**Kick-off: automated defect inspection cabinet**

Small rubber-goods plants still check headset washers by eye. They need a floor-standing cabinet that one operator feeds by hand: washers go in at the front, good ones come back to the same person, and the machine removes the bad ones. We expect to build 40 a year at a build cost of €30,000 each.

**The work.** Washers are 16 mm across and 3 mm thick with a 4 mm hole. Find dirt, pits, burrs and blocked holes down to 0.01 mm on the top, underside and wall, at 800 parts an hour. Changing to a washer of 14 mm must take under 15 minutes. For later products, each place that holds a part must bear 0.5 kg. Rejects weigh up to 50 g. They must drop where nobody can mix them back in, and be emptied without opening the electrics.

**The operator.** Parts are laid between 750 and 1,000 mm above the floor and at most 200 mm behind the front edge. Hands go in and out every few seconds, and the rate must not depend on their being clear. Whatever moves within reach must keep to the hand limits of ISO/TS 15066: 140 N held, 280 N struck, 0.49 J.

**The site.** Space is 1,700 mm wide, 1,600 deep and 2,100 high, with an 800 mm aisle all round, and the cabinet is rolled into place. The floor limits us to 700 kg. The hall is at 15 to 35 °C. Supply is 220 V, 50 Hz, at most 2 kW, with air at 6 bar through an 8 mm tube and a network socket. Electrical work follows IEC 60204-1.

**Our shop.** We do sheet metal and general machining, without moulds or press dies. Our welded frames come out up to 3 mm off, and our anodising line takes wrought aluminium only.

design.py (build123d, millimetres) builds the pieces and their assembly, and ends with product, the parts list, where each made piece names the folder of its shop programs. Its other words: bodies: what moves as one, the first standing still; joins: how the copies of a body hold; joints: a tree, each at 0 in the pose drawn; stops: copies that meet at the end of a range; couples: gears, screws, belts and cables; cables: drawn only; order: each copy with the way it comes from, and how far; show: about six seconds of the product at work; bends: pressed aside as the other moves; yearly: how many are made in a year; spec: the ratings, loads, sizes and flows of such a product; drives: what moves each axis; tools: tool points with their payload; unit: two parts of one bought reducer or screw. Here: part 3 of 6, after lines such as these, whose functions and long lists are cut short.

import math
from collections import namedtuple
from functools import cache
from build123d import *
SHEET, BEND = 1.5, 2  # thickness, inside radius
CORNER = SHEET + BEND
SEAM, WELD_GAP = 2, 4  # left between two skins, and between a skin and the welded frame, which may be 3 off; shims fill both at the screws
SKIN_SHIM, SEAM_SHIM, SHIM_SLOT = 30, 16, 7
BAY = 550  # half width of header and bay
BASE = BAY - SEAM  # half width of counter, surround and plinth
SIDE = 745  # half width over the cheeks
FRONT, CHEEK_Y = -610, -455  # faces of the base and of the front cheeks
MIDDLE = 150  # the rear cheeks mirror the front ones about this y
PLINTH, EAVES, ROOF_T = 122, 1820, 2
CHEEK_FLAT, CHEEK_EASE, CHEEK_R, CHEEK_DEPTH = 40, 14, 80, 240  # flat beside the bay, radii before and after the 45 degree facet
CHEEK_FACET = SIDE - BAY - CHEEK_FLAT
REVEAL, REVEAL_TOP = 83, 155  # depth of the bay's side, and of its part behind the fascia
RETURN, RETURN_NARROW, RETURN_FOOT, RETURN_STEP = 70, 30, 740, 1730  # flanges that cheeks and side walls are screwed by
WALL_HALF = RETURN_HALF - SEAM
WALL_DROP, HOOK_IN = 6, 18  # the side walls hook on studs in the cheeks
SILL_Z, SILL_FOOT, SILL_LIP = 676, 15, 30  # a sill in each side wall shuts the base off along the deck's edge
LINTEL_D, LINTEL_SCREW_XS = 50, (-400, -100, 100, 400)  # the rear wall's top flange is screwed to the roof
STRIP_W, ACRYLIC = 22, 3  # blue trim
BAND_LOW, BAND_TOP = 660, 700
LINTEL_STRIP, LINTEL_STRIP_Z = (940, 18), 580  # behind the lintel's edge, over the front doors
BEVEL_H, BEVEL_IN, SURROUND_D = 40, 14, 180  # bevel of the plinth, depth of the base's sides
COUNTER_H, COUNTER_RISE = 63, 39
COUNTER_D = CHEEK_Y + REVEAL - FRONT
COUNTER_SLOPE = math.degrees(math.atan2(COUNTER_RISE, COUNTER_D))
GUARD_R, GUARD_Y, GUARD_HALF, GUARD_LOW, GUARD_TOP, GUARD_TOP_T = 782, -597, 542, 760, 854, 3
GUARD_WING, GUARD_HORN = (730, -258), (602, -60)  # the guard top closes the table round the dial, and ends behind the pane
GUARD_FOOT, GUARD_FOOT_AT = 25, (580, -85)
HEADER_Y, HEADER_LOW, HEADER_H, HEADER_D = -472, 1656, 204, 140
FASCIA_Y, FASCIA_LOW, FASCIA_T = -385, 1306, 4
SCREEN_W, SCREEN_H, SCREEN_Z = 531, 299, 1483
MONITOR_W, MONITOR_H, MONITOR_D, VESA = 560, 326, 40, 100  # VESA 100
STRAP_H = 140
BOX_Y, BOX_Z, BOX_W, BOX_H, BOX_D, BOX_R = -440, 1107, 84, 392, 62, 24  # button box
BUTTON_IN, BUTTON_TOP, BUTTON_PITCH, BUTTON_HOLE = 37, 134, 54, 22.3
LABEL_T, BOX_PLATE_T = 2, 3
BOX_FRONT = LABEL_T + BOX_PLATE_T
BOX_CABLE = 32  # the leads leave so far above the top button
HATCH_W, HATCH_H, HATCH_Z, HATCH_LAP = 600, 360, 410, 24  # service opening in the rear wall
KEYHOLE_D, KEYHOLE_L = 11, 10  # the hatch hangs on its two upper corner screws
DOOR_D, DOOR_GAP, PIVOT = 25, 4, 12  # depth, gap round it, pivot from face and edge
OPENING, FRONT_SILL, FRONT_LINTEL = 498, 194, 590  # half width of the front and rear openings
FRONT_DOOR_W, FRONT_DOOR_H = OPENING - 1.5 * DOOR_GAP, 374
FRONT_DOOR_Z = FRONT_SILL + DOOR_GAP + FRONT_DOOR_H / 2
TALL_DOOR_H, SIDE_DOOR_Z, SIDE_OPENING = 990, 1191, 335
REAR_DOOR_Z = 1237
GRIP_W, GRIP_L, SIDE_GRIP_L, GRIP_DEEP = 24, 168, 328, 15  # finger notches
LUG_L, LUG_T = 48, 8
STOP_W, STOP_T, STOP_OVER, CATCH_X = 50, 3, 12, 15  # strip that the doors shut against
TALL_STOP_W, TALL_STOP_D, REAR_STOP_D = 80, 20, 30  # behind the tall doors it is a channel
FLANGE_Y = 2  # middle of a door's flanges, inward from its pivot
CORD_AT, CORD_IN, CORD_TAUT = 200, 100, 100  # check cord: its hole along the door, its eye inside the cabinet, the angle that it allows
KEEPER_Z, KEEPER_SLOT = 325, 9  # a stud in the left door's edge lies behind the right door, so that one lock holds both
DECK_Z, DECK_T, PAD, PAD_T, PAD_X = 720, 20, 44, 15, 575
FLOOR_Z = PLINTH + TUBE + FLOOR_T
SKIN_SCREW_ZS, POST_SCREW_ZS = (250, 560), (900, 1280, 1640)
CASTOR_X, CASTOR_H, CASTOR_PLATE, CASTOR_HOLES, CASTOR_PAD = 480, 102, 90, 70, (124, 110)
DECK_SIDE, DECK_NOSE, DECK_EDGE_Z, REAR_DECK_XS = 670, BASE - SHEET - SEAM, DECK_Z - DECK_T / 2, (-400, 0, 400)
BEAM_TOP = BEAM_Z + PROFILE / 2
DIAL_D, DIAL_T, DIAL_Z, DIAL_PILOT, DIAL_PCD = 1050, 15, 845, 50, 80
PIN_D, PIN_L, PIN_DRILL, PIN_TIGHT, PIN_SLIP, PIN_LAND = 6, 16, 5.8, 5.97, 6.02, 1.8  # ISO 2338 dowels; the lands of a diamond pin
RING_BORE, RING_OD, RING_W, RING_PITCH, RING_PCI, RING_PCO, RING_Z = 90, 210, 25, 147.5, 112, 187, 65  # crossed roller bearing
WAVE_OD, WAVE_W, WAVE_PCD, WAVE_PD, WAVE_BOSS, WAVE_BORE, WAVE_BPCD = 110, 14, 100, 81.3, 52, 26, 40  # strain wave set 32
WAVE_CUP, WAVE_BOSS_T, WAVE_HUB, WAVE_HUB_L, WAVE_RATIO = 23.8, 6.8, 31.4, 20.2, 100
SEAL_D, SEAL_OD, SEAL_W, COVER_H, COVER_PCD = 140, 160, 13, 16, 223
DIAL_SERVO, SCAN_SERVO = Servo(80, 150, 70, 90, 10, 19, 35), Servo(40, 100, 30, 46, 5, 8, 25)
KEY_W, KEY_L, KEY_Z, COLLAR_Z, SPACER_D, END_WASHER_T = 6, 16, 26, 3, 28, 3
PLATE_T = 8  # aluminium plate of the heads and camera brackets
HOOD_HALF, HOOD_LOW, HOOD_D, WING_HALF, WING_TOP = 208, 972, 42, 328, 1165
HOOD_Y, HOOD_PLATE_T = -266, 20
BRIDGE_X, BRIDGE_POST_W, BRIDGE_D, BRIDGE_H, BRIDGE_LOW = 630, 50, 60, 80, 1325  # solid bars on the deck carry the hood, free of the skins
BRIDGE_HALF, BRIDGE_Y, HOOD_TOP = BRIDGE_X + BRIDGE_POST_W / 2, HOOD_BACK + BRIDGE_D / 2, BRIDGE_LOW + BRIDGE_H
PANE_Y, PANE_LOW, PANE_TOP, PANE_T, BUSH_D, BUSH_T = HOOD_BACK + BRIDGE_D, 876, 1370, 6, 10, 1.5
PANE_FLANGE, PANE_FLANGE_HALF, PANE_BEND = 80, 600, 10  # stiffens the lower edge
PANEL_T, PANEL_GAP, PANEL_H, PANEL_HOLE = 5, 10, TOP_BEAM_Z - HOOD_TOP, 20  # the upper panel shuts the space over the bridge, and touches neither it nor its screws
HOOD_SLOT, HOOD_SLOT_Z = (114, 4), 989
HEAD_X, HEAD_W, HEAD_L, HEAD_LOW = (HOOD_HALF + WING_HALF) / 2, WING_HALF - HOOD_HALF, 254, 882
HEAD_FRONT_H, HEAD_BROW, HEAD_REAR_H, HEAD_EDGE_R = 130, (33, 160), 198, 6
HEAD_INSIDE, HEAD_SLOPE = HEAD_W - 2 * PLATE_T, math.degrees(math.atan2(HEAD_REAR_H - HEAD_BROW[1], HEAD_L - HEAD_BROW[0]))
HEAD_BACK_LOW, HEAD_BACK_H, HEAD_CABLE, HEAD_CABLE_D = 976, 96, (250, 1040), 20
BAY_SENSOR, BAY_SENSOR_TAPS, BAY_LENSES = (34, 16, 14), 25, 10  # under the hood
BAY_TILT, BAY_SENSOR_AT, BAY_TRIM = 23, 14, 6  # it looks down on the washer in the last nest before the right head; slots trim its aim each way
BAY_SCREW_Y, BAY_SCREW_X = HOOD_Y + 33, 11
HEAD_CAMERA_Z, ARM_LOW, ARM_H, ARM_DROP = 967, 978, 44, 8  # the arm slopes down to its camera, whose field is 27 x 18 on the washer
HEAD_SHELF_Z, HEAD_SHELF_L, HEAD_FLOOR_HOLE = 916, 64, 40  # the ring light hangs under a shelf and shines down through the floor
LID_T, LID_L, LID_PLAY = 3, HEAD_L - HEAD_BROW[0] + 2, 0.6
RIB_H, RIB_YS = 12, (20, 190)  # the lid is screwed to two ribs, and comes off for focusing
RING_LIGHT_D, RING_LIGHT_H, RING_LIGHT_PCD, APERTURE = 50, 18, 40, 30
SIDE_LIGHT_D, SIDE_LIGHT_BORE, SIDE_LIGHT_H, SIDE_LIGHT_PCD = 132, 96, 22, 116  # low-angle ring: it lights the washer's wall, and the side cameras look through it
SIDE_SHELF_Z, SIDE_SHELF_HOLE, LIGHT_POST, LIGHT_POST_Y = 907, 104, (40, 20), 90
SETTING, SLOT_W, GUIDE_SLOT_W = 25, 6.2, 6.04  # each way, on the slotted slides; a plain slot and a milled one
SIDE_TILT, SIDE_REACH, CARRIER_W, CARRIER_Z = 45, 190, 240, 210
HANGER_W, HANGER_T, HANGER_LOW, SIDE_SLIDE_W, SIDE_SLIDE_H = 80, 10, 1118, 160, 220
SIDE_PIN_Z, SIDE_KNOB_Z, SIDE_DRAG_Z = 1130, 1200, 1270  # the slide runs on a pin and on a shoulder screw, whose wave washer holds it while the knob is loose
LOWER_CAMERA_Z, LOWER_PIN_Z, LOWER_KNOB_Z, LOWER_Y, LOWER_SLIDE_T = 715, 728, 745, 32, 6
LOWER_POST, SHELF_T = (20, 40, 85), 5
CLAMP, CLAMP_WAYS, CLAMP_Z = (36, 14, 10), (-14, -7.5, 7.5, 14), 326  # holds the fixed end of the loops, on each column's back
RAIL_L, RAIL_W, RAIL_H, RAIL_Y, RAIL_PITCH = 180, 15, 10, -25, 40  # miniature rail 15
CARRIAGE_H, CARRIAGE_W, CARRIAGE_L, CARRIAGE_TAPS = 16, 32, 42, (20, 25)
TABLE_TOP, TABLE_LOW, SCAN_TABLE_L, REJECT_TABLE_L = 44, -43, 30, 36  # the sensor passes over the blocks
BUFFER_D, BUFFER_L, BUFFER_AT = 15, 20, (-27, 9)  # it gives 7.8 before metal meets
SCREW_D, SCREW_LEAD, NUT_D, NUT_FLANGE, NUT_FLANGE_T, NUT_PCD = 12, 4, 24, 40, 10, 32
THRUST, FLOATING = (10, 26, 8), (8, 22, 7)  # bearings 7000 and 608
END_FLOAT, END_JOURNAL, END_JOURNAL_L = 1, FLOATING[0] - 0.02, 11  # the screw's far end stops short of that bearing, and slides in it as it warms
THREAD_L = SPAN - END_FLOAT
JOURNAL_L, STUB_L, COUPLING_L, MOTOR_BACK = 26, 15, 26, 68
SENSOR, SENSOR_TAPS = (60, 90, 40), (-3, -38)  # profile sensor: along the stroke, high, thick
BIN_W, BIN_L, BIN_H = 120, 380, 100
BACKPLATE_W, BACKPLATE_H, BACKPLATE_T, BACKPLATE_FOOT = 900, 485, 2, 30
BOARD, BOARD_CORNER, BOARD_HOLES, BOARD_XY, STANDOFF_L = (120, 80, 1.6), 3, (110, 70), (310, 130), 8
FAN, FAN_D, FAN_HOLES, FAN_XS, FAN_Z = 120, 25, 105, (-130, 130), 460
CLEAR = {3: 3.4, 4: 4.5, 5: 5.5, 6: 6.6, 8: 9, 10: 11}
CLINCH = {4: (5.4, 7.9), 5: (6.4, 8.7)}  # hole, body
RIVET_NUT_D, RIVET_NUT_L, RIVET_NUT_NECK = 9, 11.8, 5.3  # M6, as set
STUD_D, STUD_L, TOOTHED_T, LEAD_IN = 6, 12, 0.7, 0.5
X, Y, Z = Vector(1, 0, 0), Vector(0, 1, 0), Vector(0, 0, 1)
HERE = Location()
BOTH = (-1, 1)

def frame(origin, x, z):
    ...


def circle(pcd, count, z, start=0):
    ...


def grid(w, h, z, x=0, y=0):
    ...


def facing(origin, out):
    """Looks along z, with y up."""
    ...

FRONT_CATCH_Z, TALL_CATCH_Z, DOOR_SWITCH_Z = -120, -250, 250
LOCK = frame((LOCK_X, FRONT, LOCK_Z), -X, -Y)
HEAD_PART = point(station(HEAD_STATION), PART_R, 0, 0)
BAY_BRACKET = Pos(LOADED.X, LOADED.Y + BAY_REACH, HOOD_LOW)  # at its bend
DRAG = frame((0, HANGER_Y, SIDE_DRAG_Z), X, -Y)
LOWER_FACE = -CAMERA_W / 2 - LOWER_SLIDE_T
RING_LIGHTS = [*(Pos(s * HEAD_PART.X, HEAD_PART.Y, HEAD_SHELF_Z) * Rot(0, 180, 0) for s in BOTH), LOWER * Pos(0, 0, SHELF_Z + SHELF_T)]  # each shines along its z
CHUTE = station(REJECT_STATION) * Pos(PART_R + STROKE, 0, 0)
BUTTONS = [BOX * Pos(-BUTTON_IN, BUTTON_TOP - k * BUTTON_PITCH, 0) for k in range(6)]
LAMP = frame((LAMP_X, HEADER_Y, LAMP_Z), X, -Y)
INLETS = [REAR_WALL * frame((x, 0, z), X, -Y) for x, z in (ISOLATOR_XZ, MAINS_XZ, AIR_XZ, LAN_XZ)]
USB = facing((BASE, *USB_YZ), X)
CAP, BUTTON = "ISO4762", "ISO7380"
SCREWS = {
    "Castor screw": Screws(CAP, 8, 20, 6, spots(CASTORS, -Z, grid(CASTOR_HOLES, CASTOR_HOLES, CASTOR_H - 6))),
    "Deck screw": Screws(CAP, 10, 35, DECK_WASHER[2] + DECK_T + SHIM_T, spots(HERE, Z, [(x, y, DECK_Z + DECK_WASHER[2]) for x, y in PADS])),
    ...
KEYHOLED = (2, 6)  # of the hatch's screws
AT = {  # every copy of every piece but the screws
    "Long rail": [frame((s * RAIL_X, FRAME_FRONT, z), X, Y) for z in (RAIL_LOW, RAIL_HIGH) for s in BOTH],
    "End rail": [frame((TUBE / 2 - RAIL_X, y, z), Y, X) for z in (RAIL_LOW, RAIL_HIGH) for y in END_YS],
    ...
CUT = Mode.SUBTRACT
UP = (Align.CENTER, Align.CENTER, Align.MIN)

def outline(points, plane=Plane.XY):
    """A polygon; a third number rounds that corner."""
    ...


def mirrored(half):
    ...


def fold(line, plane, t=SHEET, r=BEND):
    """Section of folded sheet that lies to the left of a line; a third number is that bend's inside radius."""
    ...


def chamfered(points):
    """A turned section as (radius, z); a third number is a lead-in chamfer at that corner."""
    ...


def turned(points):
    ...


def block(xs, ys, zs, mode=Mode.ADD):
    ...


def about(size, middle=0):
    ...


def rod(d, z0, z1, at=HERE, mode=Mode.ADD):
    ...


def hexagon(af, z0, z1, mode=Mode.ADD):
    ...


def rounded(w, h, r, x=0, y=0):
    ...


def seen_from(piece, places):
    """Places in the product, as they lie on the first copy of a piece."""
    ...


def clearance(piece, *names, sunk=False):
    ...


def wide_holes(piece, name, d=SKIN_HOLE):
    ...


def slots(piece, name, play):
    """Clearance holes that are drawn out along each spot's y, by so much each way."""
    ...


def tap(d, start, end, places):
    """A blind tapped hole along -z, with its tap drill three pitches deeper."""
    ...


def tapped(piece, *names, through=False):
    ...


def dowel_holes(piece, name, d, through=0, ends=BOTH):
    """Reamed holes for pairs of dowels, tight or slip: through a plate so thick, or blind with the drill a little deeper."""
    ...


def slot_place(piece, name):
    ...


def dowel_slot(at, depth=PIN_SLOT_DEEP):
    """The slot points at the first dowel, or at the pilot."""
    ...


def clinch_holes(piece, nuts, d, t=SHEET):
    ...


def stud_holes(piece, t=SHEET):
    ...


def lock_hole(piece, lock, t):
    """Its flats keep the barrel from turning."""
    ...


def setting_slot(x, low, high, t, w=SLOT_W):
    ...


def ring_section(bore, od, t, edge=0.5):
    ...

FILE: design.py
@cache
def make_light_shelf():
    back, edge = LOWER_FACE - LOWER_POST[0], RING_LIGHT_D / 2 + 3
    with BuildPart() as part:
        extrude(outline([(back, 0, 10), (-14, -edge, 10), (edge, -edge, 14), (edge, edge, 14), (-14, LOWER_Y + 20, 6), (back, LOWER_Y + 20, 4)]), SHELF_T)
        rod(APERTURE, 0, SHELF_T, mode=CUT)
        clearance("Light shelf", "Shelf screw", "Lower light screw")
    return part.part


@cache
def make_light_post():
    with BuildPart() as part:
        Box(*LIGHT_POST, SIDE_SHELF_Z - DECK_Z, align=UP)
        tapped("Light post", "Light post screw", "Side shelf screw")
    return part.part


@cache
def make_side_light_shelf():
    edge, back = SIDE_LIGHT_D / 2 + 2, LIGHT_POST_Y + LIGHT_POST[1] / 2
    with BuildPart() as part:
        extrude(outline(mirrored([(edge, -edge, 60), (edge, 30, 60), (LIGHT_POST[0] / 2 + 4, back, 6)])), SHELF_T)
        rod(SIDE_SHELF_HOLE, 0, SHELF_T, mode=CUT)
        clearance("Side light shelf", "Side shelf screw", "Side light screw")
    return part.part


@cache
def make_hanger():
    h = BEAM_TOP - HANGER_LOW
    with BuildPart() as part:
        extrude(outline(rounded(HANGER_W, h, 6, 0, h / 2)), HANGER_T)
        clearance("Hanger", "Hanger screw")
        rod(PIN_TIGHT, 0, 30, seen_from("Hanger", AT["Guide pin"][1:]), CUT)
        tap(6, 0, 30, seen_from("Hanger", AT["Clamp knob"][1:]))
        tap(5, 0, 30, seen_from("Hanger", [DRAG]))
    return part.part


@cache
def make_side_slide():
    low = AT["Side slide"][0].position.Z
    with BuildPart() as part:
        extrude(outline(mirrored([(SIDE_SLIDE_W / 2, 0), (SIDE_SLIDE_W / 2, 26, 10), (HANGER_W / 2, 70, 20), (HANGER_W / 2, SIDE_SLIDE_H, 6)])), PLATE_T)
        for z, w in ((SIDE_PIN_Z, GUIDE_SLOT_W), (SIDE_KNOB_Z, CLEAR[6]), (SIDE_DRAG_Z, GUIDE_SLOT_W)):
            setting_slot(0, z - low, z - low, PLATE_T, w)
        tapped("Side slide", "Carrier screw")
    return part.part


@cache
def make_camera_carrier():
    with BuildPart() as part:
        extrude(outline(rounded(CARRIER_W, CARRIER_W, 20)), PLATE_T)
        for s in BOTH:
            extrude(outline(rounded(100, 56, 12, 0, s * 72)), PLATE_T, mode=CUT)
        clearance("Camera carrier", "Bracket screw", "Carrier screw")
    return part.part


@cache
def make_camera_bracket():
    with BuildPart() as part:
        extrude(outline([(105, CARRIER_Z), (105, 165, 10), (142, 124, 6), (174, 156, 6), (150, 184, 10), (150, CARRIER_Z)]), PLATE_T)
        clearance("Camera bracket", "Side camera screw")
        tapped("Camera bracket", "Bracket screw")
    return part.part


@cache
def make_camera_arm():
    reach = HEAD_PART.Y - HOOD_Y + PLATE_T - 16
    with BuildPart() as part:
        extrude(outline([(0, 0), (0, ARM_H), (reach, ARM_H - 6 - ARM_DROP, 6), (reach, -ARM_DROP, 6)]), PLATE_T / 2, both=True)
        clearance("Camera arm", "Head camera screw")
        tapped("Camera arm", "Arm screw")
    return part.part


# Hood and heads

def head_cable_holes(piece):
    rod(HEAD_CABLE_D, HOOD_Y - PANE_Y - PANE_T, PLATE_T, seen_from(piece, [frame((s * HEAD_CABLE[0], HOOD_Y, HEAD_CABLE[1]), X, -Y) for s in BOTH]), CUT)


@cache
def make_hood_plate():
    gap = CORNER + 0.5
    step, top = WING_TOP - HOOD_LOW - gap, HOOD_TOP - HOOD_LOW
    with BuildPart() as part:
        extrude(outline(mirrored([(WING_HALF - gap, gap, 6), (WING_HALF - gap, step, 6), (HOOD_HALF - gap, step, 4), (HOOD_HALF - gap, top, 6)])), HOOD_PLATE_T)
        head_cable_holes("Hood plate")
        clearance("Hood plate", "Hood screw", "Head screw", "Arm screw")
        dowel_holes("Hood plate", "Hood", PIN_SLIP, HOOD_PLATE_T, ends=[-1])
        dowel_slot(slot_place("Hood plate", "Hood"))
    return part.part


@cache
def make_hood():
    step, top, beam = WING_TOP - HOOD_LOW, HOOD_TOP - HOOD_LOW, BRIDGE_LOW - HOOD_LOW - 2
    with BuildPart() as part:
        extrude(fold([(0, top), (0, 0), (HOOD_D, 0)], Plane.YZ), HOOD_HALF - CORNER - 1, both=True)
        extrude(fold([(-HOOD_HALF, HOOD_D), (-HOOD_HALF, 0), (HOOD_HALF, 0), (HOOD_HALF, HOOD_D)], Plane.XY.offset(step + 2)), beam - step - 2)
        block(about(2 * HOOD_HALF), (0, SHEET), (CORNER + 1, step))
        extrude(outline(rounded(*HOOD_SLOT, 1, 0, HOOD_SLOT_Z - HOOD_LOW), Plane.XZ), -SHEET, mode=CUT)
        clearance("Hood", "Hood screw")
        clinch_holes("Hood", "Hood nut", 4)
    return part.part


@cache
def make_bay_bracket():
    tip, tail = Vector(-BAY_SENSOR_AT - BAY_SENSOR[1] / 2, 0).rotate(Axis.Z, BAY_TILT), BAY_SCREW_Y + BAY_TRIM + 7 - BAY_BRACKET.position.Y
    with BuildPart() as part:
        extrude(fold([(tail, 0), (0, 0), (tip.X, tip.Y)], Plane.YZ), BAY_SENSOR[0] / 2, both=True)
        clearance("Bay bracket", "Bay sensor screw")
        slots("Bay bracket", "Bay bracket screw", BAY_TRIM)
    return part.part


@cache
def make_right_wing():
    h, half = WING_TOP - HOOD_LOW, HEAD_W / 2
    with BuildPart() as part:
        extrude(fold([(HOOD_D, h), (0, h), (0, 0), (HOOD_D, 0)], Plane.YZ.offset(-half)), HEAD_W - CORNER)
        extrude(fold([(0, 0), (half, 0), (half, HOOD_D)], Plane.XY.offset(CORNER)), h - 2 * CORNER)
        head_cable_holes("Right wing")
        clearance("Right wing", "Head screw", "Arm screw")
    return part.part


@cache
def make_left_wing():
    with BuildPart() as part:
        add(mirror(make_right_wing(), Plane.YZ, mode=Mode.PRIVATE))
    return part.part


@cache
def make_head_side():
    with BuildPart() as part:
        extrude(outline([(0, 0), (0, HEAD_REAR_H), (HEAD_BROW[0] - HEAD_L, HEAD_BROW[1], 20), (-HEAD_L, HEAD_FRONT_H, 20), (-HEAD_L, 0, 4)]), PLATE_T)
        extrude(outline([(0, 0, HEAD_EDGE_R), (HEAD_REAR_H, 0), (HEAD_REAR_H, PLATE_T), (0, PLATE_T)], Plane.YZ), -HEAD_L, mode=Mode.INTERSECT)
    return part.part


@cache
def make_right_head_side():
    with BuildPart() as part:
        add(mirror(make_head_side(), Plane.XY, mode=Mode.PRIVATE))
    return part.part

@cache
def make_head_floor():
    with BuildPart() as part:
        block(about(HEAD_INSIDE), (-HEAD_L, 0), about(PLATE_T))
        rod(HEAD_FLOOR_HOLE, 0, HEAD_SHELF_Z - HEAD_LOW, seen_from("Head floor", RING_LIGHTS[:1]), CUT)
    return part.part


@cache
def make_head_shelf():
    with BuildPart() as part:
        Box(HEAD_INSIDE, HEAD_SHELF_L, PLATE_T, align=UP)
        rod(APERTURE, 0, -PLATE_T, seen_from("Head shelf", RING_LIGHTS[:1]), CUT)
        clearance("Head shelf", "Head light screw")
    return part.part


@cache
def make_head_back():
    with BuildPart() as part:
        block(about(HEAD_INSIDE), (0, HEAD_BACK_H), about(PLATE_T))
        head_cable_holes("Head back")
        clearance("Head back", "Arm screw")
        tapped("Head back", "Head screw", through=True)
    return part.part


@cache
def make_head_rib():
    with BuildPart() as part:
        block(about(HEAD_INSIDE), about(PLATE_T), (-RIB_H, 0))
        tapped("Head rib", "Lid screw", through=True)
    return part.part


@cache
def make_head_lid():
    with BuildPart() as part:
        block(about(HEAD_INSIDE - LID_PLAY), (1, LID_L), (-LID_T, 0))
        clearance("Head lid", "Lid screw")
    return part.part


@cache
def make_head_window():
    with BuildPart() as part:
        line = [(HEAD_BROW[0] - 3, HEAD_BROW[1] - PLATE_T - 3), (0, HEAD_FRONT_H - PLATE_T - 1, 15), (0, 0)]
        extrude(fold(line, Plane.YZ, ACRYLIC), HEAD_INSIDE / 2 - 0.1, both=True)
    return part.part


@cache
def make_smoked_pane():
    h, ear = PANE_TOP - PANE_LOW, PANE_BEND + PANE_T + 4
    with BuildPart() as part:
        extrude(fold([(0, h), (0, 0), (PANE_FLANGE, 0)], Plane.YZ, PANE_T, PANE_BEND), PANE_FLANGE_HALF, both=True)
        extrude(outline(rounded(2 * BRIDGE_HALF, h - ear, 8, 0, (h + ear) / 2), Plane.XZ), -PANE_T)
        head_cable_holes("Smoked pane")
        rod(BUSH_D + 2, 0, PANE_T, seen_from("Smoked pane", AT["Pane bush"]), CUT)  # room for the plastic to grow
    return part.part


@cache
def make_upper_panel():
    with BuildPart() as part:
        extrude(outline(rounded(2 * BRIDGE_HALF, PANEL_H, 6, 0, PANEL_H / 2)), PANEL_T)
        rod(PANEL_HOLE, 0, -PANEL_T, seen_from("Upper panel", AT["Upper panel grommet"]), CUT)
        clearance("Upper panel", "Upper panel screw")
    return part.part


# Skins

@cache
def make_left_cheek():
    h, wide = EAVES - PLINTH, SIDE - BAY
    line = [(RETURN - wide, CHEEK_DEPTH), (-wide, CHEEK_DEPTH), (-wide, CHEEK_FACET, CHEEK_R - SHEET), (-CHEEK_FLAT, 0, CHEEK_EASE - SHEET), (0, 0), (0, REVEAL_TOP)]
    with BuildPart() as part:
        extrude(fold(line, Plane.XY), h)
        block((-SHEET, 0), (REVEAL, REVEAL_TOP), (0, FASCIA_LOW + 2 - PLINTH), CUT)
        block((RETURN_NARROW - wide, 0), (CHEEK_DEPTH - SHEET, CHEEK_DEPTH), (RETURN_STEP - PLINTH, h), CUT)
        wide_holes("Left cheek", "Leg screw")
        slots("Left cheek", "Wall screw", SEAM)  # header and rear wall set the width of the bay
        clinch_holes("Left cheek", "Clinch nut", 5)
        stud_holes("Left cheek")
    return part.part


@cache
def make_right_cheek():
    with BuildPart() as part:
        add(mirror(make_left_cheek(), Plane.YZ, mode=Mode.PRIVATE))
    return part.part


@cache
def make_cheek_plate():
    ease = CHEEK_FLAT - SHEET * math.tan(math.pi / 8)
    with BuildPart() as part:
        extrude(outline([(-SHEET, REVEAL), (SHEET - ease - REVEAL, REVEAL), (-ease, SHEET, 2 * CHEEK_EASE), (-SHEET, SHEET, 2 * BEND)]), SHEET / 2, both=True)
    return part.part


def channel(half, depth, z0, z1):
    """A face on y = 0 with a flange going back at each side."""
    extrude(fold([(-half, depth), (-half, 0), (half, 0), (half, depth)], Plane.XY.offset(z0)), z1 - z0)


def window(w, h, z, x=0, r=2):
    extrude(outline(rounded(w, h, r, x, z), Plane.XZ), -SHEET, mode=CUT)


@cache
def make_side_wall():
    (near, far), r = about(CLEAR[STUD_D], HOOK_IN), STUD_D / 2
    with BuildPart() as part:
        channel(WALL_HALF, RETURN, 0, EAVES - PLINTH)
        for zs in ((0, RETURN_FOOT - PLINTH), (RETURN_STEP - PLINTH, EAVES)):
            block(about(2 * WALL_HALF), (RETURN_NARROW, RETURN), zs, CUT)
        window(2 * SIDE_OPENING, TALL_DOOR_H + 2 * DOOR_GAP, SIDE_DOOR_Z - PLINTH)
        for z in SKIN_SCREW_ZS:
            low, high = about(CLEAR[STUD_D], z - PLINTH - WALL_DROP)
            hook = [(RETURN_NARROW, low - 2), (far, low), (near, low, r), (near, z - PLINTH + r, r), (far, z - PLINTH + r, r), (far, high), (RETURN_NARROW, high + 2)]
            extrude(outline(hook, Plane.YZ), WALL_HALF, both=True, mode=CUT)
        clearance("Side wall", "Wall screw")
        stud_holes("Side wall")
    return part.part


@cache
def make_sill():
    lip = SIDE - DECK_SIDE - SEAM - SHEET
    with BuildPart() as part:
        extrude(fold([(lip, SILL_LIP), (lip, 0), (SHEET, 0), (SHEET, -SILL_FOOT)], Plane.YZ), WALL_HALF - CORNER - 0.5, both=True)
    return part.part


@cache
def make_rear_wall():
    with BuildPart() as part:
        extrude(fold([(LINTEL_D, EAVES - PLINTH), (0, EAVES - PLINTH), (0, 0)], Plane.YZ), BAY - CORNER, both=True)
        channel(BAY, LINTEL_D, DECK_Z - DECK_T - PLINTH, EAVES - PLINTH - CORNER)
        window(2 * OPENING, TALL_DOOR_H + 2 * DOOR_GAP, REAR_DOOR_Z - PLINTH)
        window(BIN_W + 6, BIN_H + 6, FLOOR_Z + BIN_H / 2 - PLINTH, -CHUTE.position.X)
        window(HATCH_W, HATCH_H, HATCH_Z - PLINTH, r=6)
        rod(BUTTON_HOLE, 0, -SHEET, seen_from("Rear wall", INLETS), CUT)
        wide_holes("Rear wall", "Rear screw")
        clearance("Rear wall", "Rear deck screw", "Rear top screw")
        for nuts in ("Hatch nut", "Lintel nut"):
            clinch_holes("Rear wall", nuts, 5)
        stud_holes("Rear wall")
    return part.part


@cache
def make_hatch():
    with BuildPart() as part:
        extrude(outline(rounded(HATCH_W + 2 * HATCH_LAP, HATCH_H + 2 * HATCH_LAP, 8)), SHEET)
        with BuildSketch():
            with Locations(*[(x, FAN_Z - HATCH_Z) for x in FAN_XS]):
                with GridLocations(50, 10, 2, 9):
                    SlotOverall(44, 6)
        extrude(amount=SHEET, mode=CUT)
        clearance("Hatch", "Hatch screw", "Fan screw", "Handle screw")
        for at in seen_from("Hatch", [SCREWS["Hatch screw"].spots[k - 1] for k in KEYHOLED]):
            x, y, _ = at.position
            block(about(CLEAR[5], x), (y - KEYHOLE_L, y), (0, SHEET), CUT)
            rod(KEYHOLE_D, 0, SHEET, Pos(x, y - KEYHOLE_L), CUT)
        stud_holes("Hatch")
    return part.part


@cache
def make_surround():
    with BuildPart() as part:
        channel(BASE, SURROUND_D, 0, BAND_TOP - FRONT_SILL)
        window(2 * OPENING, 2 * (FRONT_LINTEL - FRONT_SILL), 0)
        block(about(SHEET), (0, SHEET), (0, BAND_LOW - FRONT_SILL), CUT)  # the lintel's seam, over the doors' meeting edges
        wide_holes("Surround", "Surround screw")
        rod(BUTTON_HOLE, 0, -SHEET, seen_from("Surround", [USB]), CUT)
        stud_holes("Surround")
    return part.part


@cache
def make_plinth():
    top, clear = FRONT_SILL - PLINTH, BEVEL_H + 2
    with BuildPart() as part:
        channel(BASE, SURROUND_D, clear, top)
        extrude(fold([(0, top), (0, BEVEL_H), (BEVEL_IN, 0)], Plane.YZ), BASE - CORNER, both=True)
        for x in (-BASE, BASE - SHEET):
            extrude(outline([(BEVEL_IN, clear), (BEVEL_IN, 0), (SURROUND_D, 0), (SURROUND_D, clear)], Plane.YZ.offset(x)), SHEET)
    return part.part


GUARD_SAG = GUARD_R - math.sqrt(GUARD_R**2 - GUARD_HALF**2)


@cache
def make_counter():
    slope, rise = math.radians(COUNTER_SLOPE), COUNTER_RISE / COUNTER_D
    top = Plane((0, 0, COUNTER_H), x_dir=X, z_dir=(0, -math.sin(slope), math.cos(slope)))
    near, far = ((GUARD_Y - FRONT + sag - 0.27) / math.cos(slope) for sag in (0, GUARD_SAG))
    with BuildPart() as part:
        extrude(fold([(COUNTER_D, COUNTER_H + COUNTER_RISE), (0, COUNTER_H), (0, 0)], Plane.YZ), BASE - CORNER, both=True)
        channel(BASE, COUNTER_D, 0, COUNTER_H - CORNER)
        for x in (-BASE, BASE - SHEET):
            extrude(outline([(6, COUNTER_H - CORNER), (COUNTER_D, COUNTER_H - CORNER), (COUNTER_D, COUNTER_H + COUNTER_RISE), (6, COUNTER_H + 6 * rise)], Plane.YZ.offset(x)), SHEET)
        with BuildSketch(top):
            with BuildLine():
                ThreePointArc((-GUARD_HALF, far), (0, near), (GUARD_HALF, far))
                Polyline((GUARD_HALF, far), (GUARD_HALF, far + 20), (-GUARD_HALF, far + 20), (-GUARD_HALF, far))
            make_face()
        extrude(amount=2 * SHEET, both=True, mode=CUT)
        clearance("Counter", "Counter screw", "Counter side screw")
    return part.part


@cache
def make_guard():
    half = math.degrees(math.asin((GUARD_HALF - 1) / GUARD_R))
    with BuildPart() as part:
        with BuildSketch():
            with Locations((0, GUARD_R)):
                Circle(GUARD_R)
                Circle(GUARD_R - SHEET, mode=CUT)
            add(outline([(0, GUARD_R), *(tuple(Vector(0, GUARD_R) + Vector(0, -2 * GUARD_R).rotate(Axis.Z, s * half))[:2] for s in BOTH)]), mode=Mode.INTERSECT)
        extrude(amount=GUARD_TOP - GUARD_LOW)
    return part.part


@cache
def make_guard_top():
    (wing_x, wing_y), (horn_x, horn_y), reveal = GUARD_WING, GUARD_HORN, CHEEK_Y + REVEAL + 2
    facet = 70  # inside the cheek's
    half = [(GUARD_HALF - 1, GUARD_Y), (GUARD_HALF - 1, reveal), (wing_x - facet, reveal), (wing_x, reveal + facet), (wing_x, wing_y, 4), (horn_x, wing_y, 4), (horn_x, horn_y, 6)]
    with BuildPart() as part:
        with BuildSketch():
            with Locations((0, GUARD_Y + GUARD_R)):
                Circle(GUARD_R)
            with Locations((0, GUARD_Y + GUARD_SAG)):
                Rectangle(2 * SIDE, GUARD_R, align=(Align.CENTER, Align.MIN))
            add(outline(mirrored(half)), mode=Mode.INTERSECT)
            Circle(DIAL_D / 2 + 3, mode=CUT)
        extrude(amount=GUARD_TOP_T)
        clearance("Guard top", "Guard screw")
    return part.part


@cache
def make_guard_foot():
    with BuildPart() as part:
        rod(GUARD_FOOT, 0, GUARD_TOP - DECK_Z)
        tapped("Guard foot", "Guard foot screw", "Guard screw")
    return part.part


@cache
def make_header():
    line = [(HEADER_D, EAVES + ROOF_T + 1 - HEADER_LOW), (HEADER_D, HEADER_H), (0, HEADER_H), (0, 0), (FASCIA_Y - HEADER_Y - 1, 0)]
    with BuildPart() as part:
        extrude(fold(line, Plane.YZ), BAY - CORNER, both=True)
        channel(BAY, HEADER_D, CORNER, HEADER_H - CORNER)
        for x in (-BAY, BAY - SHEET):
            block((x, x + SHEET), (6, HEADER_D), (0, HEADER_H))
        rod(12.5, 0, -SHEET, seen_from("Header", [LAMP]), CUT)
        clearance("Header", "Header screw")
    return part.part


@cache
def make_roof():
    end, header = MIDDLE - CHEEK_Y, HEADER_Y + HEADER_D + 1 - MIDDLE
    with BuildPart() as part:
        extrude(outline(mirrored([(BAY + 0.5, header, 2), (BAY + 0.5, -end, 2), (BAY + CHEEK_FLAT, -end, CHEEK_EASE), (SIDE, CHEEK_FACET - end, CHEEK_R),
                                  (SIDE, end - CHEEK_FACET, CHEEK_R), (BAY + CHEEK_FLAT, end, CHEEK_EASE)])), ROOF_T)
        clearance("Roof", "Roof screw")
        wide_holes("Roof", "Lintel screw", CLEAR[6])
    return part.part


@cache
def make_trim_strip():
    with BuildPart() as part:
        block(about(STRIP_W), (0, EAVES - BAND_TOP), (0, ACRYLIC))
    return part.part


@cache
def make_trim_band():
    with BuildPart() as part:
        block(about(2 * BASE - 2), (0, BAND_TOP - BAND_LOW), (0, ACRYLIC))
    return part.part


@cache
def make_lintel_strip():
    with BuildPart() as part:
        block(about(LINTEL_STRIP[0]), (0, LINTEL_STRIP[1]), (0, ACRYLIC))
    return part.part


@cache
def make_fascia():
    with BuildPart() as part:
        block(about(2 * BAY - 2), (FASCIA_LOW - SCREEN_Z, HEADER_LOW - SCREEN_Z - 0.5), (0, FASCIA_T))
        extrude(outline(rounded(SCREEN_W + 2, SCREEN_H + 2, 2)), FASCIA_T, mode=CUT)
    return part.part


FASCIA_D = CHEEK_Y + REVEAL_TOP - FASCIA_Y - FASCIA_T


@cache
def make_fascia_frame():
    low, top = FASCIA_LOW + 1 - SCREEN_Z, HEADER_LOW - 1 - SCREEN_Z
    with BuildPart() as part:
        channel(BAY, FASCIA_D, low + CORNER, top - CORNER)
        extrude(fold([(20, top), (0, top), (0, low), (20, low)], Plane.YZ), BAY - CORNER, both=True)
        window(SCREEN_W + 2, SCREEN_H + 2, 0)
        clearance("Fascia frame", "Fascia screw")
    return part.part


@cache
def make_monitor_strap():
    with BuildPart() as part:
        channel(BAY - SHEET, FASCIA_D - SHEET - MONITOR_D, -STRAP_H / 2 + CORNER, STRAP_H / 2 - CORNER)
        extrude(fold([(20, STRAP_H / 2), (0, STRAP_H / 2), (0, -STRAP_H / 2), (20, -STRAP_H / 2)], Plane.YZ), BAY - SHEET - CORNER, both=True)
        clearance("Monitor strap", "Fascia screw", "Monitor screw")
    return part.part


@cache
def make_box_band():
    line = [(0, BOX_H / 2), (-BOX_W, BOX_H / 2, BOX_R), (-BOX_W, -BOX_H / 2, BOX_R), (0, -BOX_H / 2)]
    with BuildPart() as part:
        extrude(fold(line, Plane.XY), -BOX_D)
    return part.part


def box_face(t, play, off_cheek=0.5):
    w, h = BOX_W - SHEET - play, BOX_H / 2 - SHEET - play
    extrude(outline([(-off_cheek, -h), (-off_cheek, h), (-w, h, BOX_R - play), (-w, -h, BOX_R - play)]), t)


@cache
def make_box_plate():
    with BuildPart() as part:
        box_face(BOX_PLATE_T, 0.2, 0)
        rod(BUTTON_HOLE, 0, -BOX_FRONT, seen_from("Box plate", BUTTONS), CUT)
        clearance("Box plate", "Label screw")
    return part.part


@cache
def make_box_label():
    with BuildPart() as part:
        box_face(LABEL_T, 2)
        rod(BUTTON_HOLE, 0, -LABEL_T, seen_from("Box label", BUTTONS), CUT)
        clearance("Box label", "Label screw")
    return part.part


@cache
def make_box_cover():
    with BuildPart() as part:
        box_face(LABEL_T, 0.5)
        extrude(outline(rounded(42, 14, 6, -BUTTON_IN - 13, BUTTON_TOP + BOX_CABLE)), LABEL_T, mode=CUT)
        clearance("Box cover", "Box cover screw")
    return part.part


# Doors, each drawn about its pivot with the outside toward -y

def door(w, h):
    edge, back = w - PIVOT, DOOR_D - PIVOT
    extrude(fold([(-PIVOT, back), (-PIVOT, -PIVOT), (edge, -PIVOT), (edge, back)], Plane.XY), h / 2 - CORNER, both=True)
    extrude(fold([(back, h / 2), (-PIVOT, h / 2), (-PIVOT, -h / 2), (back, -h / 2)], Plane.YZ.offset(CORNER - PIVOT)), w - 2 * CORNER)
    rod(6.3, -h / 2, h / 2, mode=CUT)
    rod(4.5, -h / 2, h / 2, Pos(CORD_AT, FLANGE_Y), CUT)  # the check cord is looped through the lower one


def finger_notch(w):
    edge, half = w - PIVOT, SIDE_GRIP_L / 2
    extrude(outline([(edge, -half), (edge - 6, -half), (edge - GRIP_W, GRIP_W - half), (edge - GRIP_W, half - GRIP_W), (edge - 6, half), (edge, half)], Plane.XZ.offset(PIVOT)), -6, mode=CUT)
    extrude(outline([(6 - PIVOT, -half), (GRIP_DEEP - PIVOT, GRIP_W - half), (GRIP_DEEP - PIVOT, half - GRIP_W), (6 - PIVOT, half)], Plane.YZ.offset(edge)), -SHEET, mode=CUT)


@cache
def make_left_door():
    with BuildPart() as part:
        door(FRONT_DOOR_W, FRONT_DOOR_H)
        stud_holes("Left door")
    return part.part


@cache
def make_right_door():
    edge, top = FRONT_DOOR_W - PIVOT, -FRONT_DOOR_H / 2  # it hangs turned over
    with BuildPart() as part:
        door(FRONT_DOOR_W, FRONT_DOOR_H)
        notch = [(edge, top), (edge, top + GRIP_L), (edge - CORNER, top + GRIP_L), (edge - GRIP_W, top + GRIP_L - GRIP_W), (edge - GRIP_W, top)]
        extrude(outline(notch, Plane.XZ.offset(PIVOT)), -DOOR_D, mode=CUT)
        slot = rounded(DOOR_D, KEEPER_SLOT, 2, FLANGE_Y + (DOOR_D - KEEPER_SLOT) / 2, FRONT_DOOR_Z - KEEPER_Z)
        extrude(outline(slot, Plane.YZ.offset(edge)), -SHEET, mode=CUT)
        stud_holes("Right door")
        lock_hole("Right door", LOCK, SHEET)
    return part.part


@cache
def make_side_door():
    with BuildPart() as part:
        door(2 * (SIDE_OPENING - DOOR_GAP), TALL_DOOR_H)
        finger_notch(2 * (SIDE_OPENING - DOOR_GAP))
        stud_holes("Side door")
    return part.part


@cache
def make_rear_door():
    with BuildPart() as part:
        door(FRONT_DOOR_W, TALL_DOOR_H)
        finger_notch(FRONT_DOOR_W)
        stud_holes("Rear door")
    return part.part


@cache
def make_hinge_lug():
    half = PIVOT - SHEET
    with BuildPart() as part:
        block((half - LUG_L, half), about(2 * half), (-LUG_T, 0))
        tap(5, 0, LUG_T, [HERE])
    return part.part


def door_stop(low, top, w):
    """A strip behind the opening, with a foot that is welded to the wall beyond each end."""
    low, top = low - STOP_OVER, top + STOP_OVER
    extrude(fold([(SHEET - DOOR_D, low), (STOP_T, low), (STOP_T, top), (SHEET - DOOR_D, top)], Plane.YZ, STOP_T, STOP_T), w / 2, both=True)


def stop_holes(d, z):
    rod(d, 0, STOP_T, [frame((s * CATCH_X, 0, z), X, Y) for s in BOTH], CUT)


@cache
def make_front_door_stop():
    with BuildPart() as part:
        door_stop(*about(FRONT_LINTEL - FRONT_SILL), STOP_W)
        stop_holes(5, FRONT_CATCH_Z)
    return part.part


def tall_stop(top, depth):
    low, half = -TALL_DOOR_H / 2 - DOOR_GAP, TALL_STOP_W / 2
    door_stop(low, top, TALL_STOP_W - 4 * STOP_T)
    extrude(fold([(-half, depth), (-half, 0), (half, 0), (half, depth)], Plane.XY.offset(low), STOP_T, STOP_T), top - low)
    stop_holes(5, TALL_CATCH_Z)
    stop_holes(8, DOOR_SWITCH_Z)  # M8 x 1


@cache
def make_tall_door_stop():
    with BuildPart() as part:
        tall_stop(TALL_DOOR_H / 2 + DOOR_GAP, TALL_STOP_D)
    return part.part


@cache
def make_rear_door_stop():  # its head lies just under the lintel's flange, its foot just over the deck
    with BuildPart() as part:
        tall_stop(EAVES - CORNER - 0.5 - STOP_OVER - REAR_DOOR_Z, REAR_STOP_D)
    return part.part


# Electrics

@cache
def make_backplate():
    with BuildPart() as part:
        section = Plane(origin=(0, 0, 0), x_dir=Y, z_dir=X)
        extrude(fold([(0, BACKPLATE_FOOT), (0, -BACKPLATE_T), (BACKPLATE_H, -BACKPLATE_T)], section, BACKPLATE_T), BACKPLATE_W / 2, both=True)
        clearance("Backplate", "Backplate screw")
        clinch_holes("Backplate", "Backplate nut", 4, BACKPLATE_T)
        rod(4.2, 0, BACKPLATE_T, seen_from("Backplate", AT["Board standoff"]), CUT)
    return part.part


@cache
def make_light_board():
    with BuildPart() as part:
        extrude(outline(rounded(*BOARD[:2], BOARD_CORNER)), BOARD[2])
        rod(3.2, 0, BOARD[2], [Pos(*p) for p in grid(*BOARD_HOLES, 0)], CUT)
    return part.part


# Bought parts, to their catalogue sizes

HEADS_OF = {CAP: {3: (5.5, 3, 2.5), 4: (7, 4, 3), 5: (8.5, 5, 4), 6: (10, 6, 5), 8: (13, 8, 6), 10: (16, 10, 8)},
            BUTTON: {3: (5.7, 1.65, 2), 4: (7.6, 2.2, 2.5), 5: (9.5, 2.75, 3), 6: (10.5, 3.3, 4)}}  # diameter, height, key


@cache
def make_screw(standard, d, length):
    across, high, key = HEADS_OF[standard][d]
    crown = [(across / 2, high, 0.1 * d)] if standard == CAP else [(across / 2, 0.15 * high), (0.4 * across, 0.65 * high), (0.62 * key, high)]
    with BuildPart() as part:
        turned([(0, -length), (d / 2, -length, 0.1 * d), (d / 2, 0), (across / 2, 0), *crown, (0, high)])
        hexagon(key, 0.45 * high, high, CUT)
    return part.part


def screws(name):
    return [at * make_screw(*SCREWS[name][:3]) for at in SCREWS[name].spots]


@cache
def make_ring(bore, od, t):
    with BuildPart() as part:
        turned([p[:2] for p in ring_section(bore, od, t)])
    return part.part


@cache
def make_shim(side, t):
    """Its slot is open toward -x."""
    with BuildPart() as part:
        extrude(outline(rounded(side, side, 2)), t)
        rod(SHIM_SLOT, 0, t, mode=CUT)
        block((-side, 0), about(SHIM_SLOT), (0, t), CUT)
    return part.part


@cache
def make_nut(d, af, t):
    with BuildPart() as part:
        hexagon(af, 0, t)
        rod(d, 0, t, mode=CUT)
    return part.part


@cache
def make_panel_nut(d, af):
    with BuildPart() as part:
        hexagon(af, -3, 0)
        rod(d, -3, 0, mode=CUT)
    return part.part


@cache
def make_pin(length=PIN_L):
    with BuildPart() as part:
        turned([(0, 0), (PIN_D / 2, 0, 0.5), (PIN_D / 2, length, 0.5), (0, length)])
    return part.part


@cache
def make_diamond_pin():
    """A round shank, and a head that bears only on two lands, across the line to its fellow."""
    r, land = PIN_D / 2, PIN_LAND / 2
    with BuildPart() as part:
        add(make_pin())
        for s in BOTH:
            relief = [(s * land, -r), (s * r, -r), (s * r, r), (s * land, r), (s * 0.8 * r, 0)]
            extrude(outline(relief, Plane.XY.offset(PIN_L / 2)), PIN_L / 2, dir=Z, mode=CUT)
    return part.part


@cache
def make_slot_nut():
    with BuildPart() as part:
        extrude(outline(mirrored([(4.35, -6.4), (6.75, -4), (6.75, 0), (3.9, 0), (3.9, 1.2)]), Plane.YZ.offset(-8)), 22)
        rod(6, -7, 2, mode=CUT)
    return part.part


@cache
def make_clinch_nut(d):
    shank, body = (size / 2 for size in CLINCH[d])
    with BuildPart() as part:
        turned([(d / 2, -0.9), (shank, -0.9), (shank, 0), (body, 0), (body, 2), (d / 2, 2)])
    return part.part


@cache
def make_rivet_nut():  # without the collar that setting folds behind the wall
    r = RIVET_NUT_D / 2
    with BuildPart() as part:
        turned([(3, -RIVET_NUT_L), (r, -RIVET_NUT_L, 0.4), (r, -LEAD_IN), (r + LEAD_IN, 0), (3.6, 0), (3.6, -RIVET_NUT_NECK), (3, -RIVET_NUT_NECK)])
    return part.part


@cache
def make_stud():  # self-clinching; without the ribbed head that sinks flush into the sheet
    with BuildPart() as part:
        turned([(0, 0), (STUD_D / 2, 0), (STUD_D / 2, STUD_L, 0.6), (0, STUD_L)])
    return part.part


EYE_D, EYE_WIRE, EYE_THREAD = 36, 8, 13  # DIN 580, M6


@cache
def make_eye_bolt():
    with BuildPart() as part:
        turned([(0, -EYE_THREAD), (3, -EYE_THREAD, 0.6), (3, 0), (10, 0), (10, 2.7), (2.2, 6), (0, 6)])
        with Locations(facing((0, 0, EYE_D / 2 + 0.5), -Y)):
            Torus((EYE_D - EYE_WIRE) / 2, EYE_WIRE / 2)
    return part.part


@cache
def make_cable_clamp():
    with BuildPart() as part:
        extrude(outline(rounded(*CLAMP[:2], 1)), CLAMP[2])
        rod(5, -CLAMP[1], CLAMP[1], [frame((x, 0, CLAMP[2] / 2), X, Y) for x in CLAMP_WAYS], CUT)
        clearance("Cable clamp", "Cable clamp screw")
    return part.part


@cache
def make_castor():
    with BuildPart() as part:
        extrude(outline(rounded(CASTOR_PLATE, CASTOR_PLATE, 9), Plane.XY.offset(CASTOR_H - 6)), 6)
        rod(74, CASTOR_H - 14, CASTOR_H - 6)
        extrude(outline([(-56, 22, 8), (-28, 12, 8), (34, 22, 6), (47, 44, 10), (40, CASTOR_H - 14), (-30, CASTOR_H - 14), (-56, 52, 12)], Plane.XZ), 24, both=True)
        rod(52, 0, 12, Pos(24, 0))  # the foot, screwed down
        rod(16, 12, 24, Pos(24, 0))
        rod(60, -14.5, 14.5, frame((-32, 0, 31), X, Y), CUT)
        rod(8, -26, 26, frame((-32, 0, 31), X, Y))
        block((-8, 50), about(60), (61.5, 72.5), CUT)
        rod(12, 61, 73, Pos(20, 0))
        clearance("Castor", "Castor screw")
    return part.part


@cache
def make_castor_wheel():
    with BuildPart() as part:
        rod(58, -14, 14, frame((-32, 0, 31), X, Y))
        rod(8.1, -14, 14, frame((-32, 0, 31), X, Y), CUT)
    return part.part


@cache
def make_castor_thumb_wheel():
    with BuildPart() as part:
        with BuildSketch(Plane.XY.offset(62)):
            with Locations((20, 0)):
                Circle(26)
                Circle(6, mode=CUT)
                with PolarLocations(27, 12):
                    Circle(4, mode=CUT)
        extrude(amount=10)
    return part.part


@cache
def make_grommet(hole, wall):
    r = hole / 2
    with BuildPart() as part:
        turned([(r - 2, -wall - 2), (r + 0.6, -wall - 2, 0.5), (r + 0.6, -wall), (r, -wall), (r, 0), (r + 4, 0), (r + 4, 2, 1), (r - 2, 2, 1)])
    return part.part


ROLLER = 7  # half the diagonal of the crossed rollers


@cache
def make_roller_bearing_outer_ring():
    p, c = RING_PITCH / 2 + 0.25, RING_W / 2
    with BuildPart() as part:
        turned([(p, 0), (RING_OD / 2, 0, 1.2), (RING_OD / 2, RING_W, 1.2), (p, RING_W), (p, c + ROLLER), (p + ROLLER, c), (p, c - ROLLER)])
        clearance("Roller bearing outer ring", "Outer ring screw", sunk=True)
    return part.part


@cache
def make_roller_bearing_inner_ring():
    p, c = RING_PITCH / 2, RING_W / 2
    with BuildPart() as part:
        turned([(RING_BORE / 2, 0, 1.2), (p - 0.25, 0), (p - 0.25, c - ROLLER), (p, c - ROLLER), (p + ROLLER, c), (p, c + ROLLER), (p - 0.25, c + ROLLER), (p - 0.25, RING_W), (RING_BORE / 2, RING_W, 1.2)])
        rod(8, 0, RING_W, [Pos(p) for p in circle(RING_PCI, 12, 0)], CUT)
    return part.part


@cache
def make_lip_seal():  # as fitted: free, its case is 0.4 larger and its lip 2 smaller
    r, o = SEAL_D / 2, SEAL_OD / 2
    with BuildPart() as part:
        turned([(r + 2.6, 0), (o, 0, 0.7), (o, SEAL_W, 0.7), (o - 2.6, SEAL_W), (o - 2.6, 3.5), (r + 3.6, 3.5), (r + 3.6, 7), (r + 4.6, 8.5), (r + 3.6, 12), (r + 2.6, 12), (r, 9), (r + 2.4, 3.5)])
    return part.part


@cache
def make_circular_spline():
    with BuildPart() as part:
        turned([(WAVE_PD / 2 + 0.1, 0), (WAVE_OD / 2, 0, 1), (WAVE_OD / 2, WAVE_W, 1), (WAVE_PD / 2 + 0.1, WAVE_W)])
        clearance("Circular spline", "Spline screw")
    return part.part


@cache
def make_flexspline():
    r, low, b = WAVE_PD / 2 - 0.3, -WAVE_CUP, WAVE_BOSS / 2
    with BuildPart() as part:
        turned([(WAVE_BORE / 2, low), (b, low), (b, low + 0.5), (r - 0.5, low + 0.5, 3.5), (r - 0.5, -1), (r, 0), (r, WAVE_W), (r - 1.5, WAVE_W), (r - 1.5, low + 1.5, 3),
                (b, low + 1.5), (b, low + WAVE_BOSS_T), (WAVE_BORE / 2, low + WAVE_BOSS_T)])
        clearance("Flexspline", "Flexspline screw")
    return part.part


@cache
def make_wave_generator():  # its keyed hub floats in an Oldham coupling, which is drawn solid
    race, bore = 0.41 * WAVE_PD, DIAL_SERVO.shaft / 2
    with BuildPart() as part:
        turned([(bore, 0, 0.5), (0.475 * WAVE_PD, 0), (0.475 * WAVE_PD, WAVE_W - 0.3), (race + 2.3, WAVE_W - 0.3), (race + 2.3, WAVE_W / 2), (race - 2.3, WAVE_W / 2), (race - 2.3, WAVE_W - 0.3),
                (WAVE_HUB / 2, WAVE_W - 0.3), (WAVE_HUB / 2, WAVE_HUB_L), (bore, WAVE_HUB_L, 0.5)])
        with Locations(*circle(2 * race, 23, WAVE_W / 2)):
            Sphere(2.85)
        block((0, bore + 2.8), about(KEY_W), (0, WAVE_HUB_L), CUT)  # DIN 6885
    return part.part


@cache
def make_shaft_key():
    with BuildPart() as part:
        with BuildSketch():
            SlotOverall(KEY_L, KEY_W)
        extrude(amount=KEY_W)
    return part.part


def servo_case(m):
    """Flange on z = 0, shaft toward +z, encoder cap at the far end, sockets toward +x."""
    cap = 0.24 * m.length
    extrude(outline(rounded(m.side, m.side, 0.08 * m.side)), -m.ear)
    extrude(outline([(x, y) for x, y in chamfered([(*p[:2], 0.33 * m.side) for p in rounded(m.side, m.side, 0)])]), cap - m.length)
    rod(0.86 * m.side, cap - m.length, -m.length)
    rod(m.pilot, 0, 2.5)
    for z in (1.6 * cap - m.length, 0.5 * cap - m.length):
        block((0, m.side / 2 + 12), about(18), about(16, z))
    rod(0.56 * m.side, -m.ear - 4, cap - m.length + 4, mode=CUT)
    rod(m.shaft + 5.1, 6 - m.length, 3, mode=CUT)


def servo_rotor(m, collar):
    rod(0.56 * m.side - 1, -m.ear - 4.1, 4.1 - 0.76 * m.length)
    rod(m.shaft + 5, 6.1 - m.length, collar)
    turned([(0, 0), (m.shaft / 2, 0), (m.shaft / 2, m.shaft_l, 0.5), (0, m.shaft_l)])


@cache
def make_dial_motor():
    with BuildPart() as part:
        servo_case(DIAL_SERVO)
        clearance("Dial motor", "Dial motor screw")
    return part.part


@cache
def make_dial_motor_rotor():
    with BuildPart() as part:
        servo_rotor(DIAL_SERVO, COLLAR_Z)
        add(seen_from("Dial motor rotor", AT["Shaft key"])[0] * make_shaft_key(), mode=CUT)
        rod(6, DIAL_SERVO.shaft_l - 16, DIAL_SERVO.shaft_l, mode=CUT)
    return part.part


@cache
def make_scan_motor():
    with BuildPart() as part:
        servo_case(SCAN_SERVO)
        clearance("Scan motor", "Scan motor screw")
    return part.part


@cache
def make_scan_motor_rotor():
    with BuildPart() as part:
        servo_rotor(SCAN_SERVO, 2)
    return part.part


def rail_section(play):
    w = RAIL_W / 2 + play
    return outline(mirrored([(w, -play), (w, 4.5), (w - 1.2, 5.8), (w - 1.2, 6.8), (w, 8), (w, RAIL_H + play)]), Plane.YZ)


@cache
def make_rail():
    with BuildPart() as part:
        extrude(rail_section(0), RAIL_L / 2, both=True)
        rod(4, 0, 7.5, [Pos((k - 1.5) * RAIL_PITCH, 0) for k in range(4)], CUT)
    return part.part


@cache
def make_carriage():
    with BuildPart() as part:
        block(about(27), about(CARRIAGE_W), (4, CARRIAGE_H))
        block(about(CARRIAGE_L), about(CARRIAGE_W - 1), (4, CARRIAGE_H - 0.6))
        extrude(rail_section(0.05), CARRIAGE_L, both=True, mode=CUT)
        rod(3, 0, -4, [Pos(*p) for p in grid(*CARRIAGE_TAPS, CARRIAGE_H)], CUT)
    return part.part


@cache
def make_bearing_ring(size, outer):
    bore, od, w = size
    split = bore / 2 + 0.16 * (od - bore)
    with BuildPart() as part:
        if outer:
            turned([(split + 0.1, 0.3), (od / 2 - 2.2, 0.3), (od / 2 - 2.2, 0), (od / 2, 0, 0.3), (od / 2, w, 0.3), (od / 2 - 2.2, w), (od / 2 - 2.2, w - 0.3), (split + 0.1, w - 0.3)])
        else:
            turned([(bore / 2, 0, 0.3), (split, 0), (split, w), (bore / 2, w, 0.3)])
    return part.part

@cache
def make_ball_screw():
    end = -JOURNAL_L - STUB_L
    with BuildPart() as part:
        turned([(0, end), (4, end, 0.5), (4, -JOURNAL_L), (THRUST[0] / 2, -JOURNAL_L, 0.5), (THRUST[0] / 2, 0), (SCREW_D / 2, 0), (SCREW_D / 2, THREAD_L),
                (END_JOURNAL / 2, THREAD_L), (END_JOURNAL / 2, THREAD_L + END_JOURNAL_L, 0.5), (0, THREAD_L + END_JOURNAL_L)])
    return part.part


@cache
def make_ball_nut():
    with BuildPart() as part:
        rod(NUT_FLANGE, -NUT_FLANGE_T, 0)
        block(about(NUT_FLANGE), about(30), (-NUT_FLANGE_T, 0), Mode.INTERSECT)
        turned([(0, 0), (NUT_D / 2, 0), (NUT_D / 2, SCAN_TABLE_L, 0.8), (0, SCAN_TABLE_L)])
        rod(SCREW_D, -NUT_FLANGE_T, SCAN_TABLE_L, mode=CUT)
        clearance("Ball nut", "Ball nut screw")
    return part.part


@cache
def make_coupling():
    with BuildPart() as part:
        rod(20, -COUPLING_L / 2, COUPLING_L / 2)
        rod(8, -COUPLING_L / 2, COUPLING_L / 2, mode=CUT)
        for s in BOTH:
            block((0, 10), about(1), (s * 5, s * COUPLING_L / 2), CUT)
            block((-6, 10), about(20), about(1, s * 5), CUT)
    return part.part


@cache
def make_buffer():
    with BuildPart() as part:
        turned([(0, -8), (2, -8), (2, 0), (BUFFER_D / 2, 0), (BUFFER_D / 2, BUFFER_L, 1), (0, BUFFER_L)])
    return part.part


@cache
def make_barrel_switch():
    """M8 x 1 barrel with its sensing face on z = 0."""
    with BuildPart() as part:
        turned([(0, -44), (2.5, -44), (2.5, -36), (4, -36), (4, 0, 0.5), (0, 0)])
    return part.part


@cache
def make_bay_sensor():
    w, d, h = BAY_SENSOR
    with BuildPart() as part:
        extrude(outline(rounded(w, d, 2)), -h)
        rod(7, 0, 1, [frame((s * BAY_LENSES / 2, -d / 2, -h / 2), X, Y) for s in BOTH], CUT)  # lenses
        rod(3, 0, -8, [Pos(s * BAY_SENSOR_TAPS / 2, 0) for s in BOTH], CUT)
    return part.part


@cache
def make_pane_bush():
    with BuildPart() as part:
        turned([(3.2, 0), (BUSH_D / 2, 0, 0.3), (BUSH_D / 2, PANE_T), (BUSH_D, PANE_T), (BUSH_D, PANE_T + BUSH_T), (3.2, PANE_T + BUSH_T)])
    return part.part


@cache
def make_profile_sensor():
    w, h, t = SENSOR
    with BuildPart() as part:
        extrude(outline([(-w / 2, 5 - h, 3), (w / 2 - 16, 5 - h, 3), (w / 2, 21 - h, 3), (w / 2, 5, 5), (-w / 2, 5, 5)]), t)
        rod(14, 0, 1, frame((-4, 5 - h, t / 2), X, Y), CUT)  # laser window
        rod(14, 0, 12, frame((-18, 5, t / 2), X, Y))  # socket
        clearance("Profile sensor", "Sensor screw")
    return part.part


CYLINDER_CAP = 12
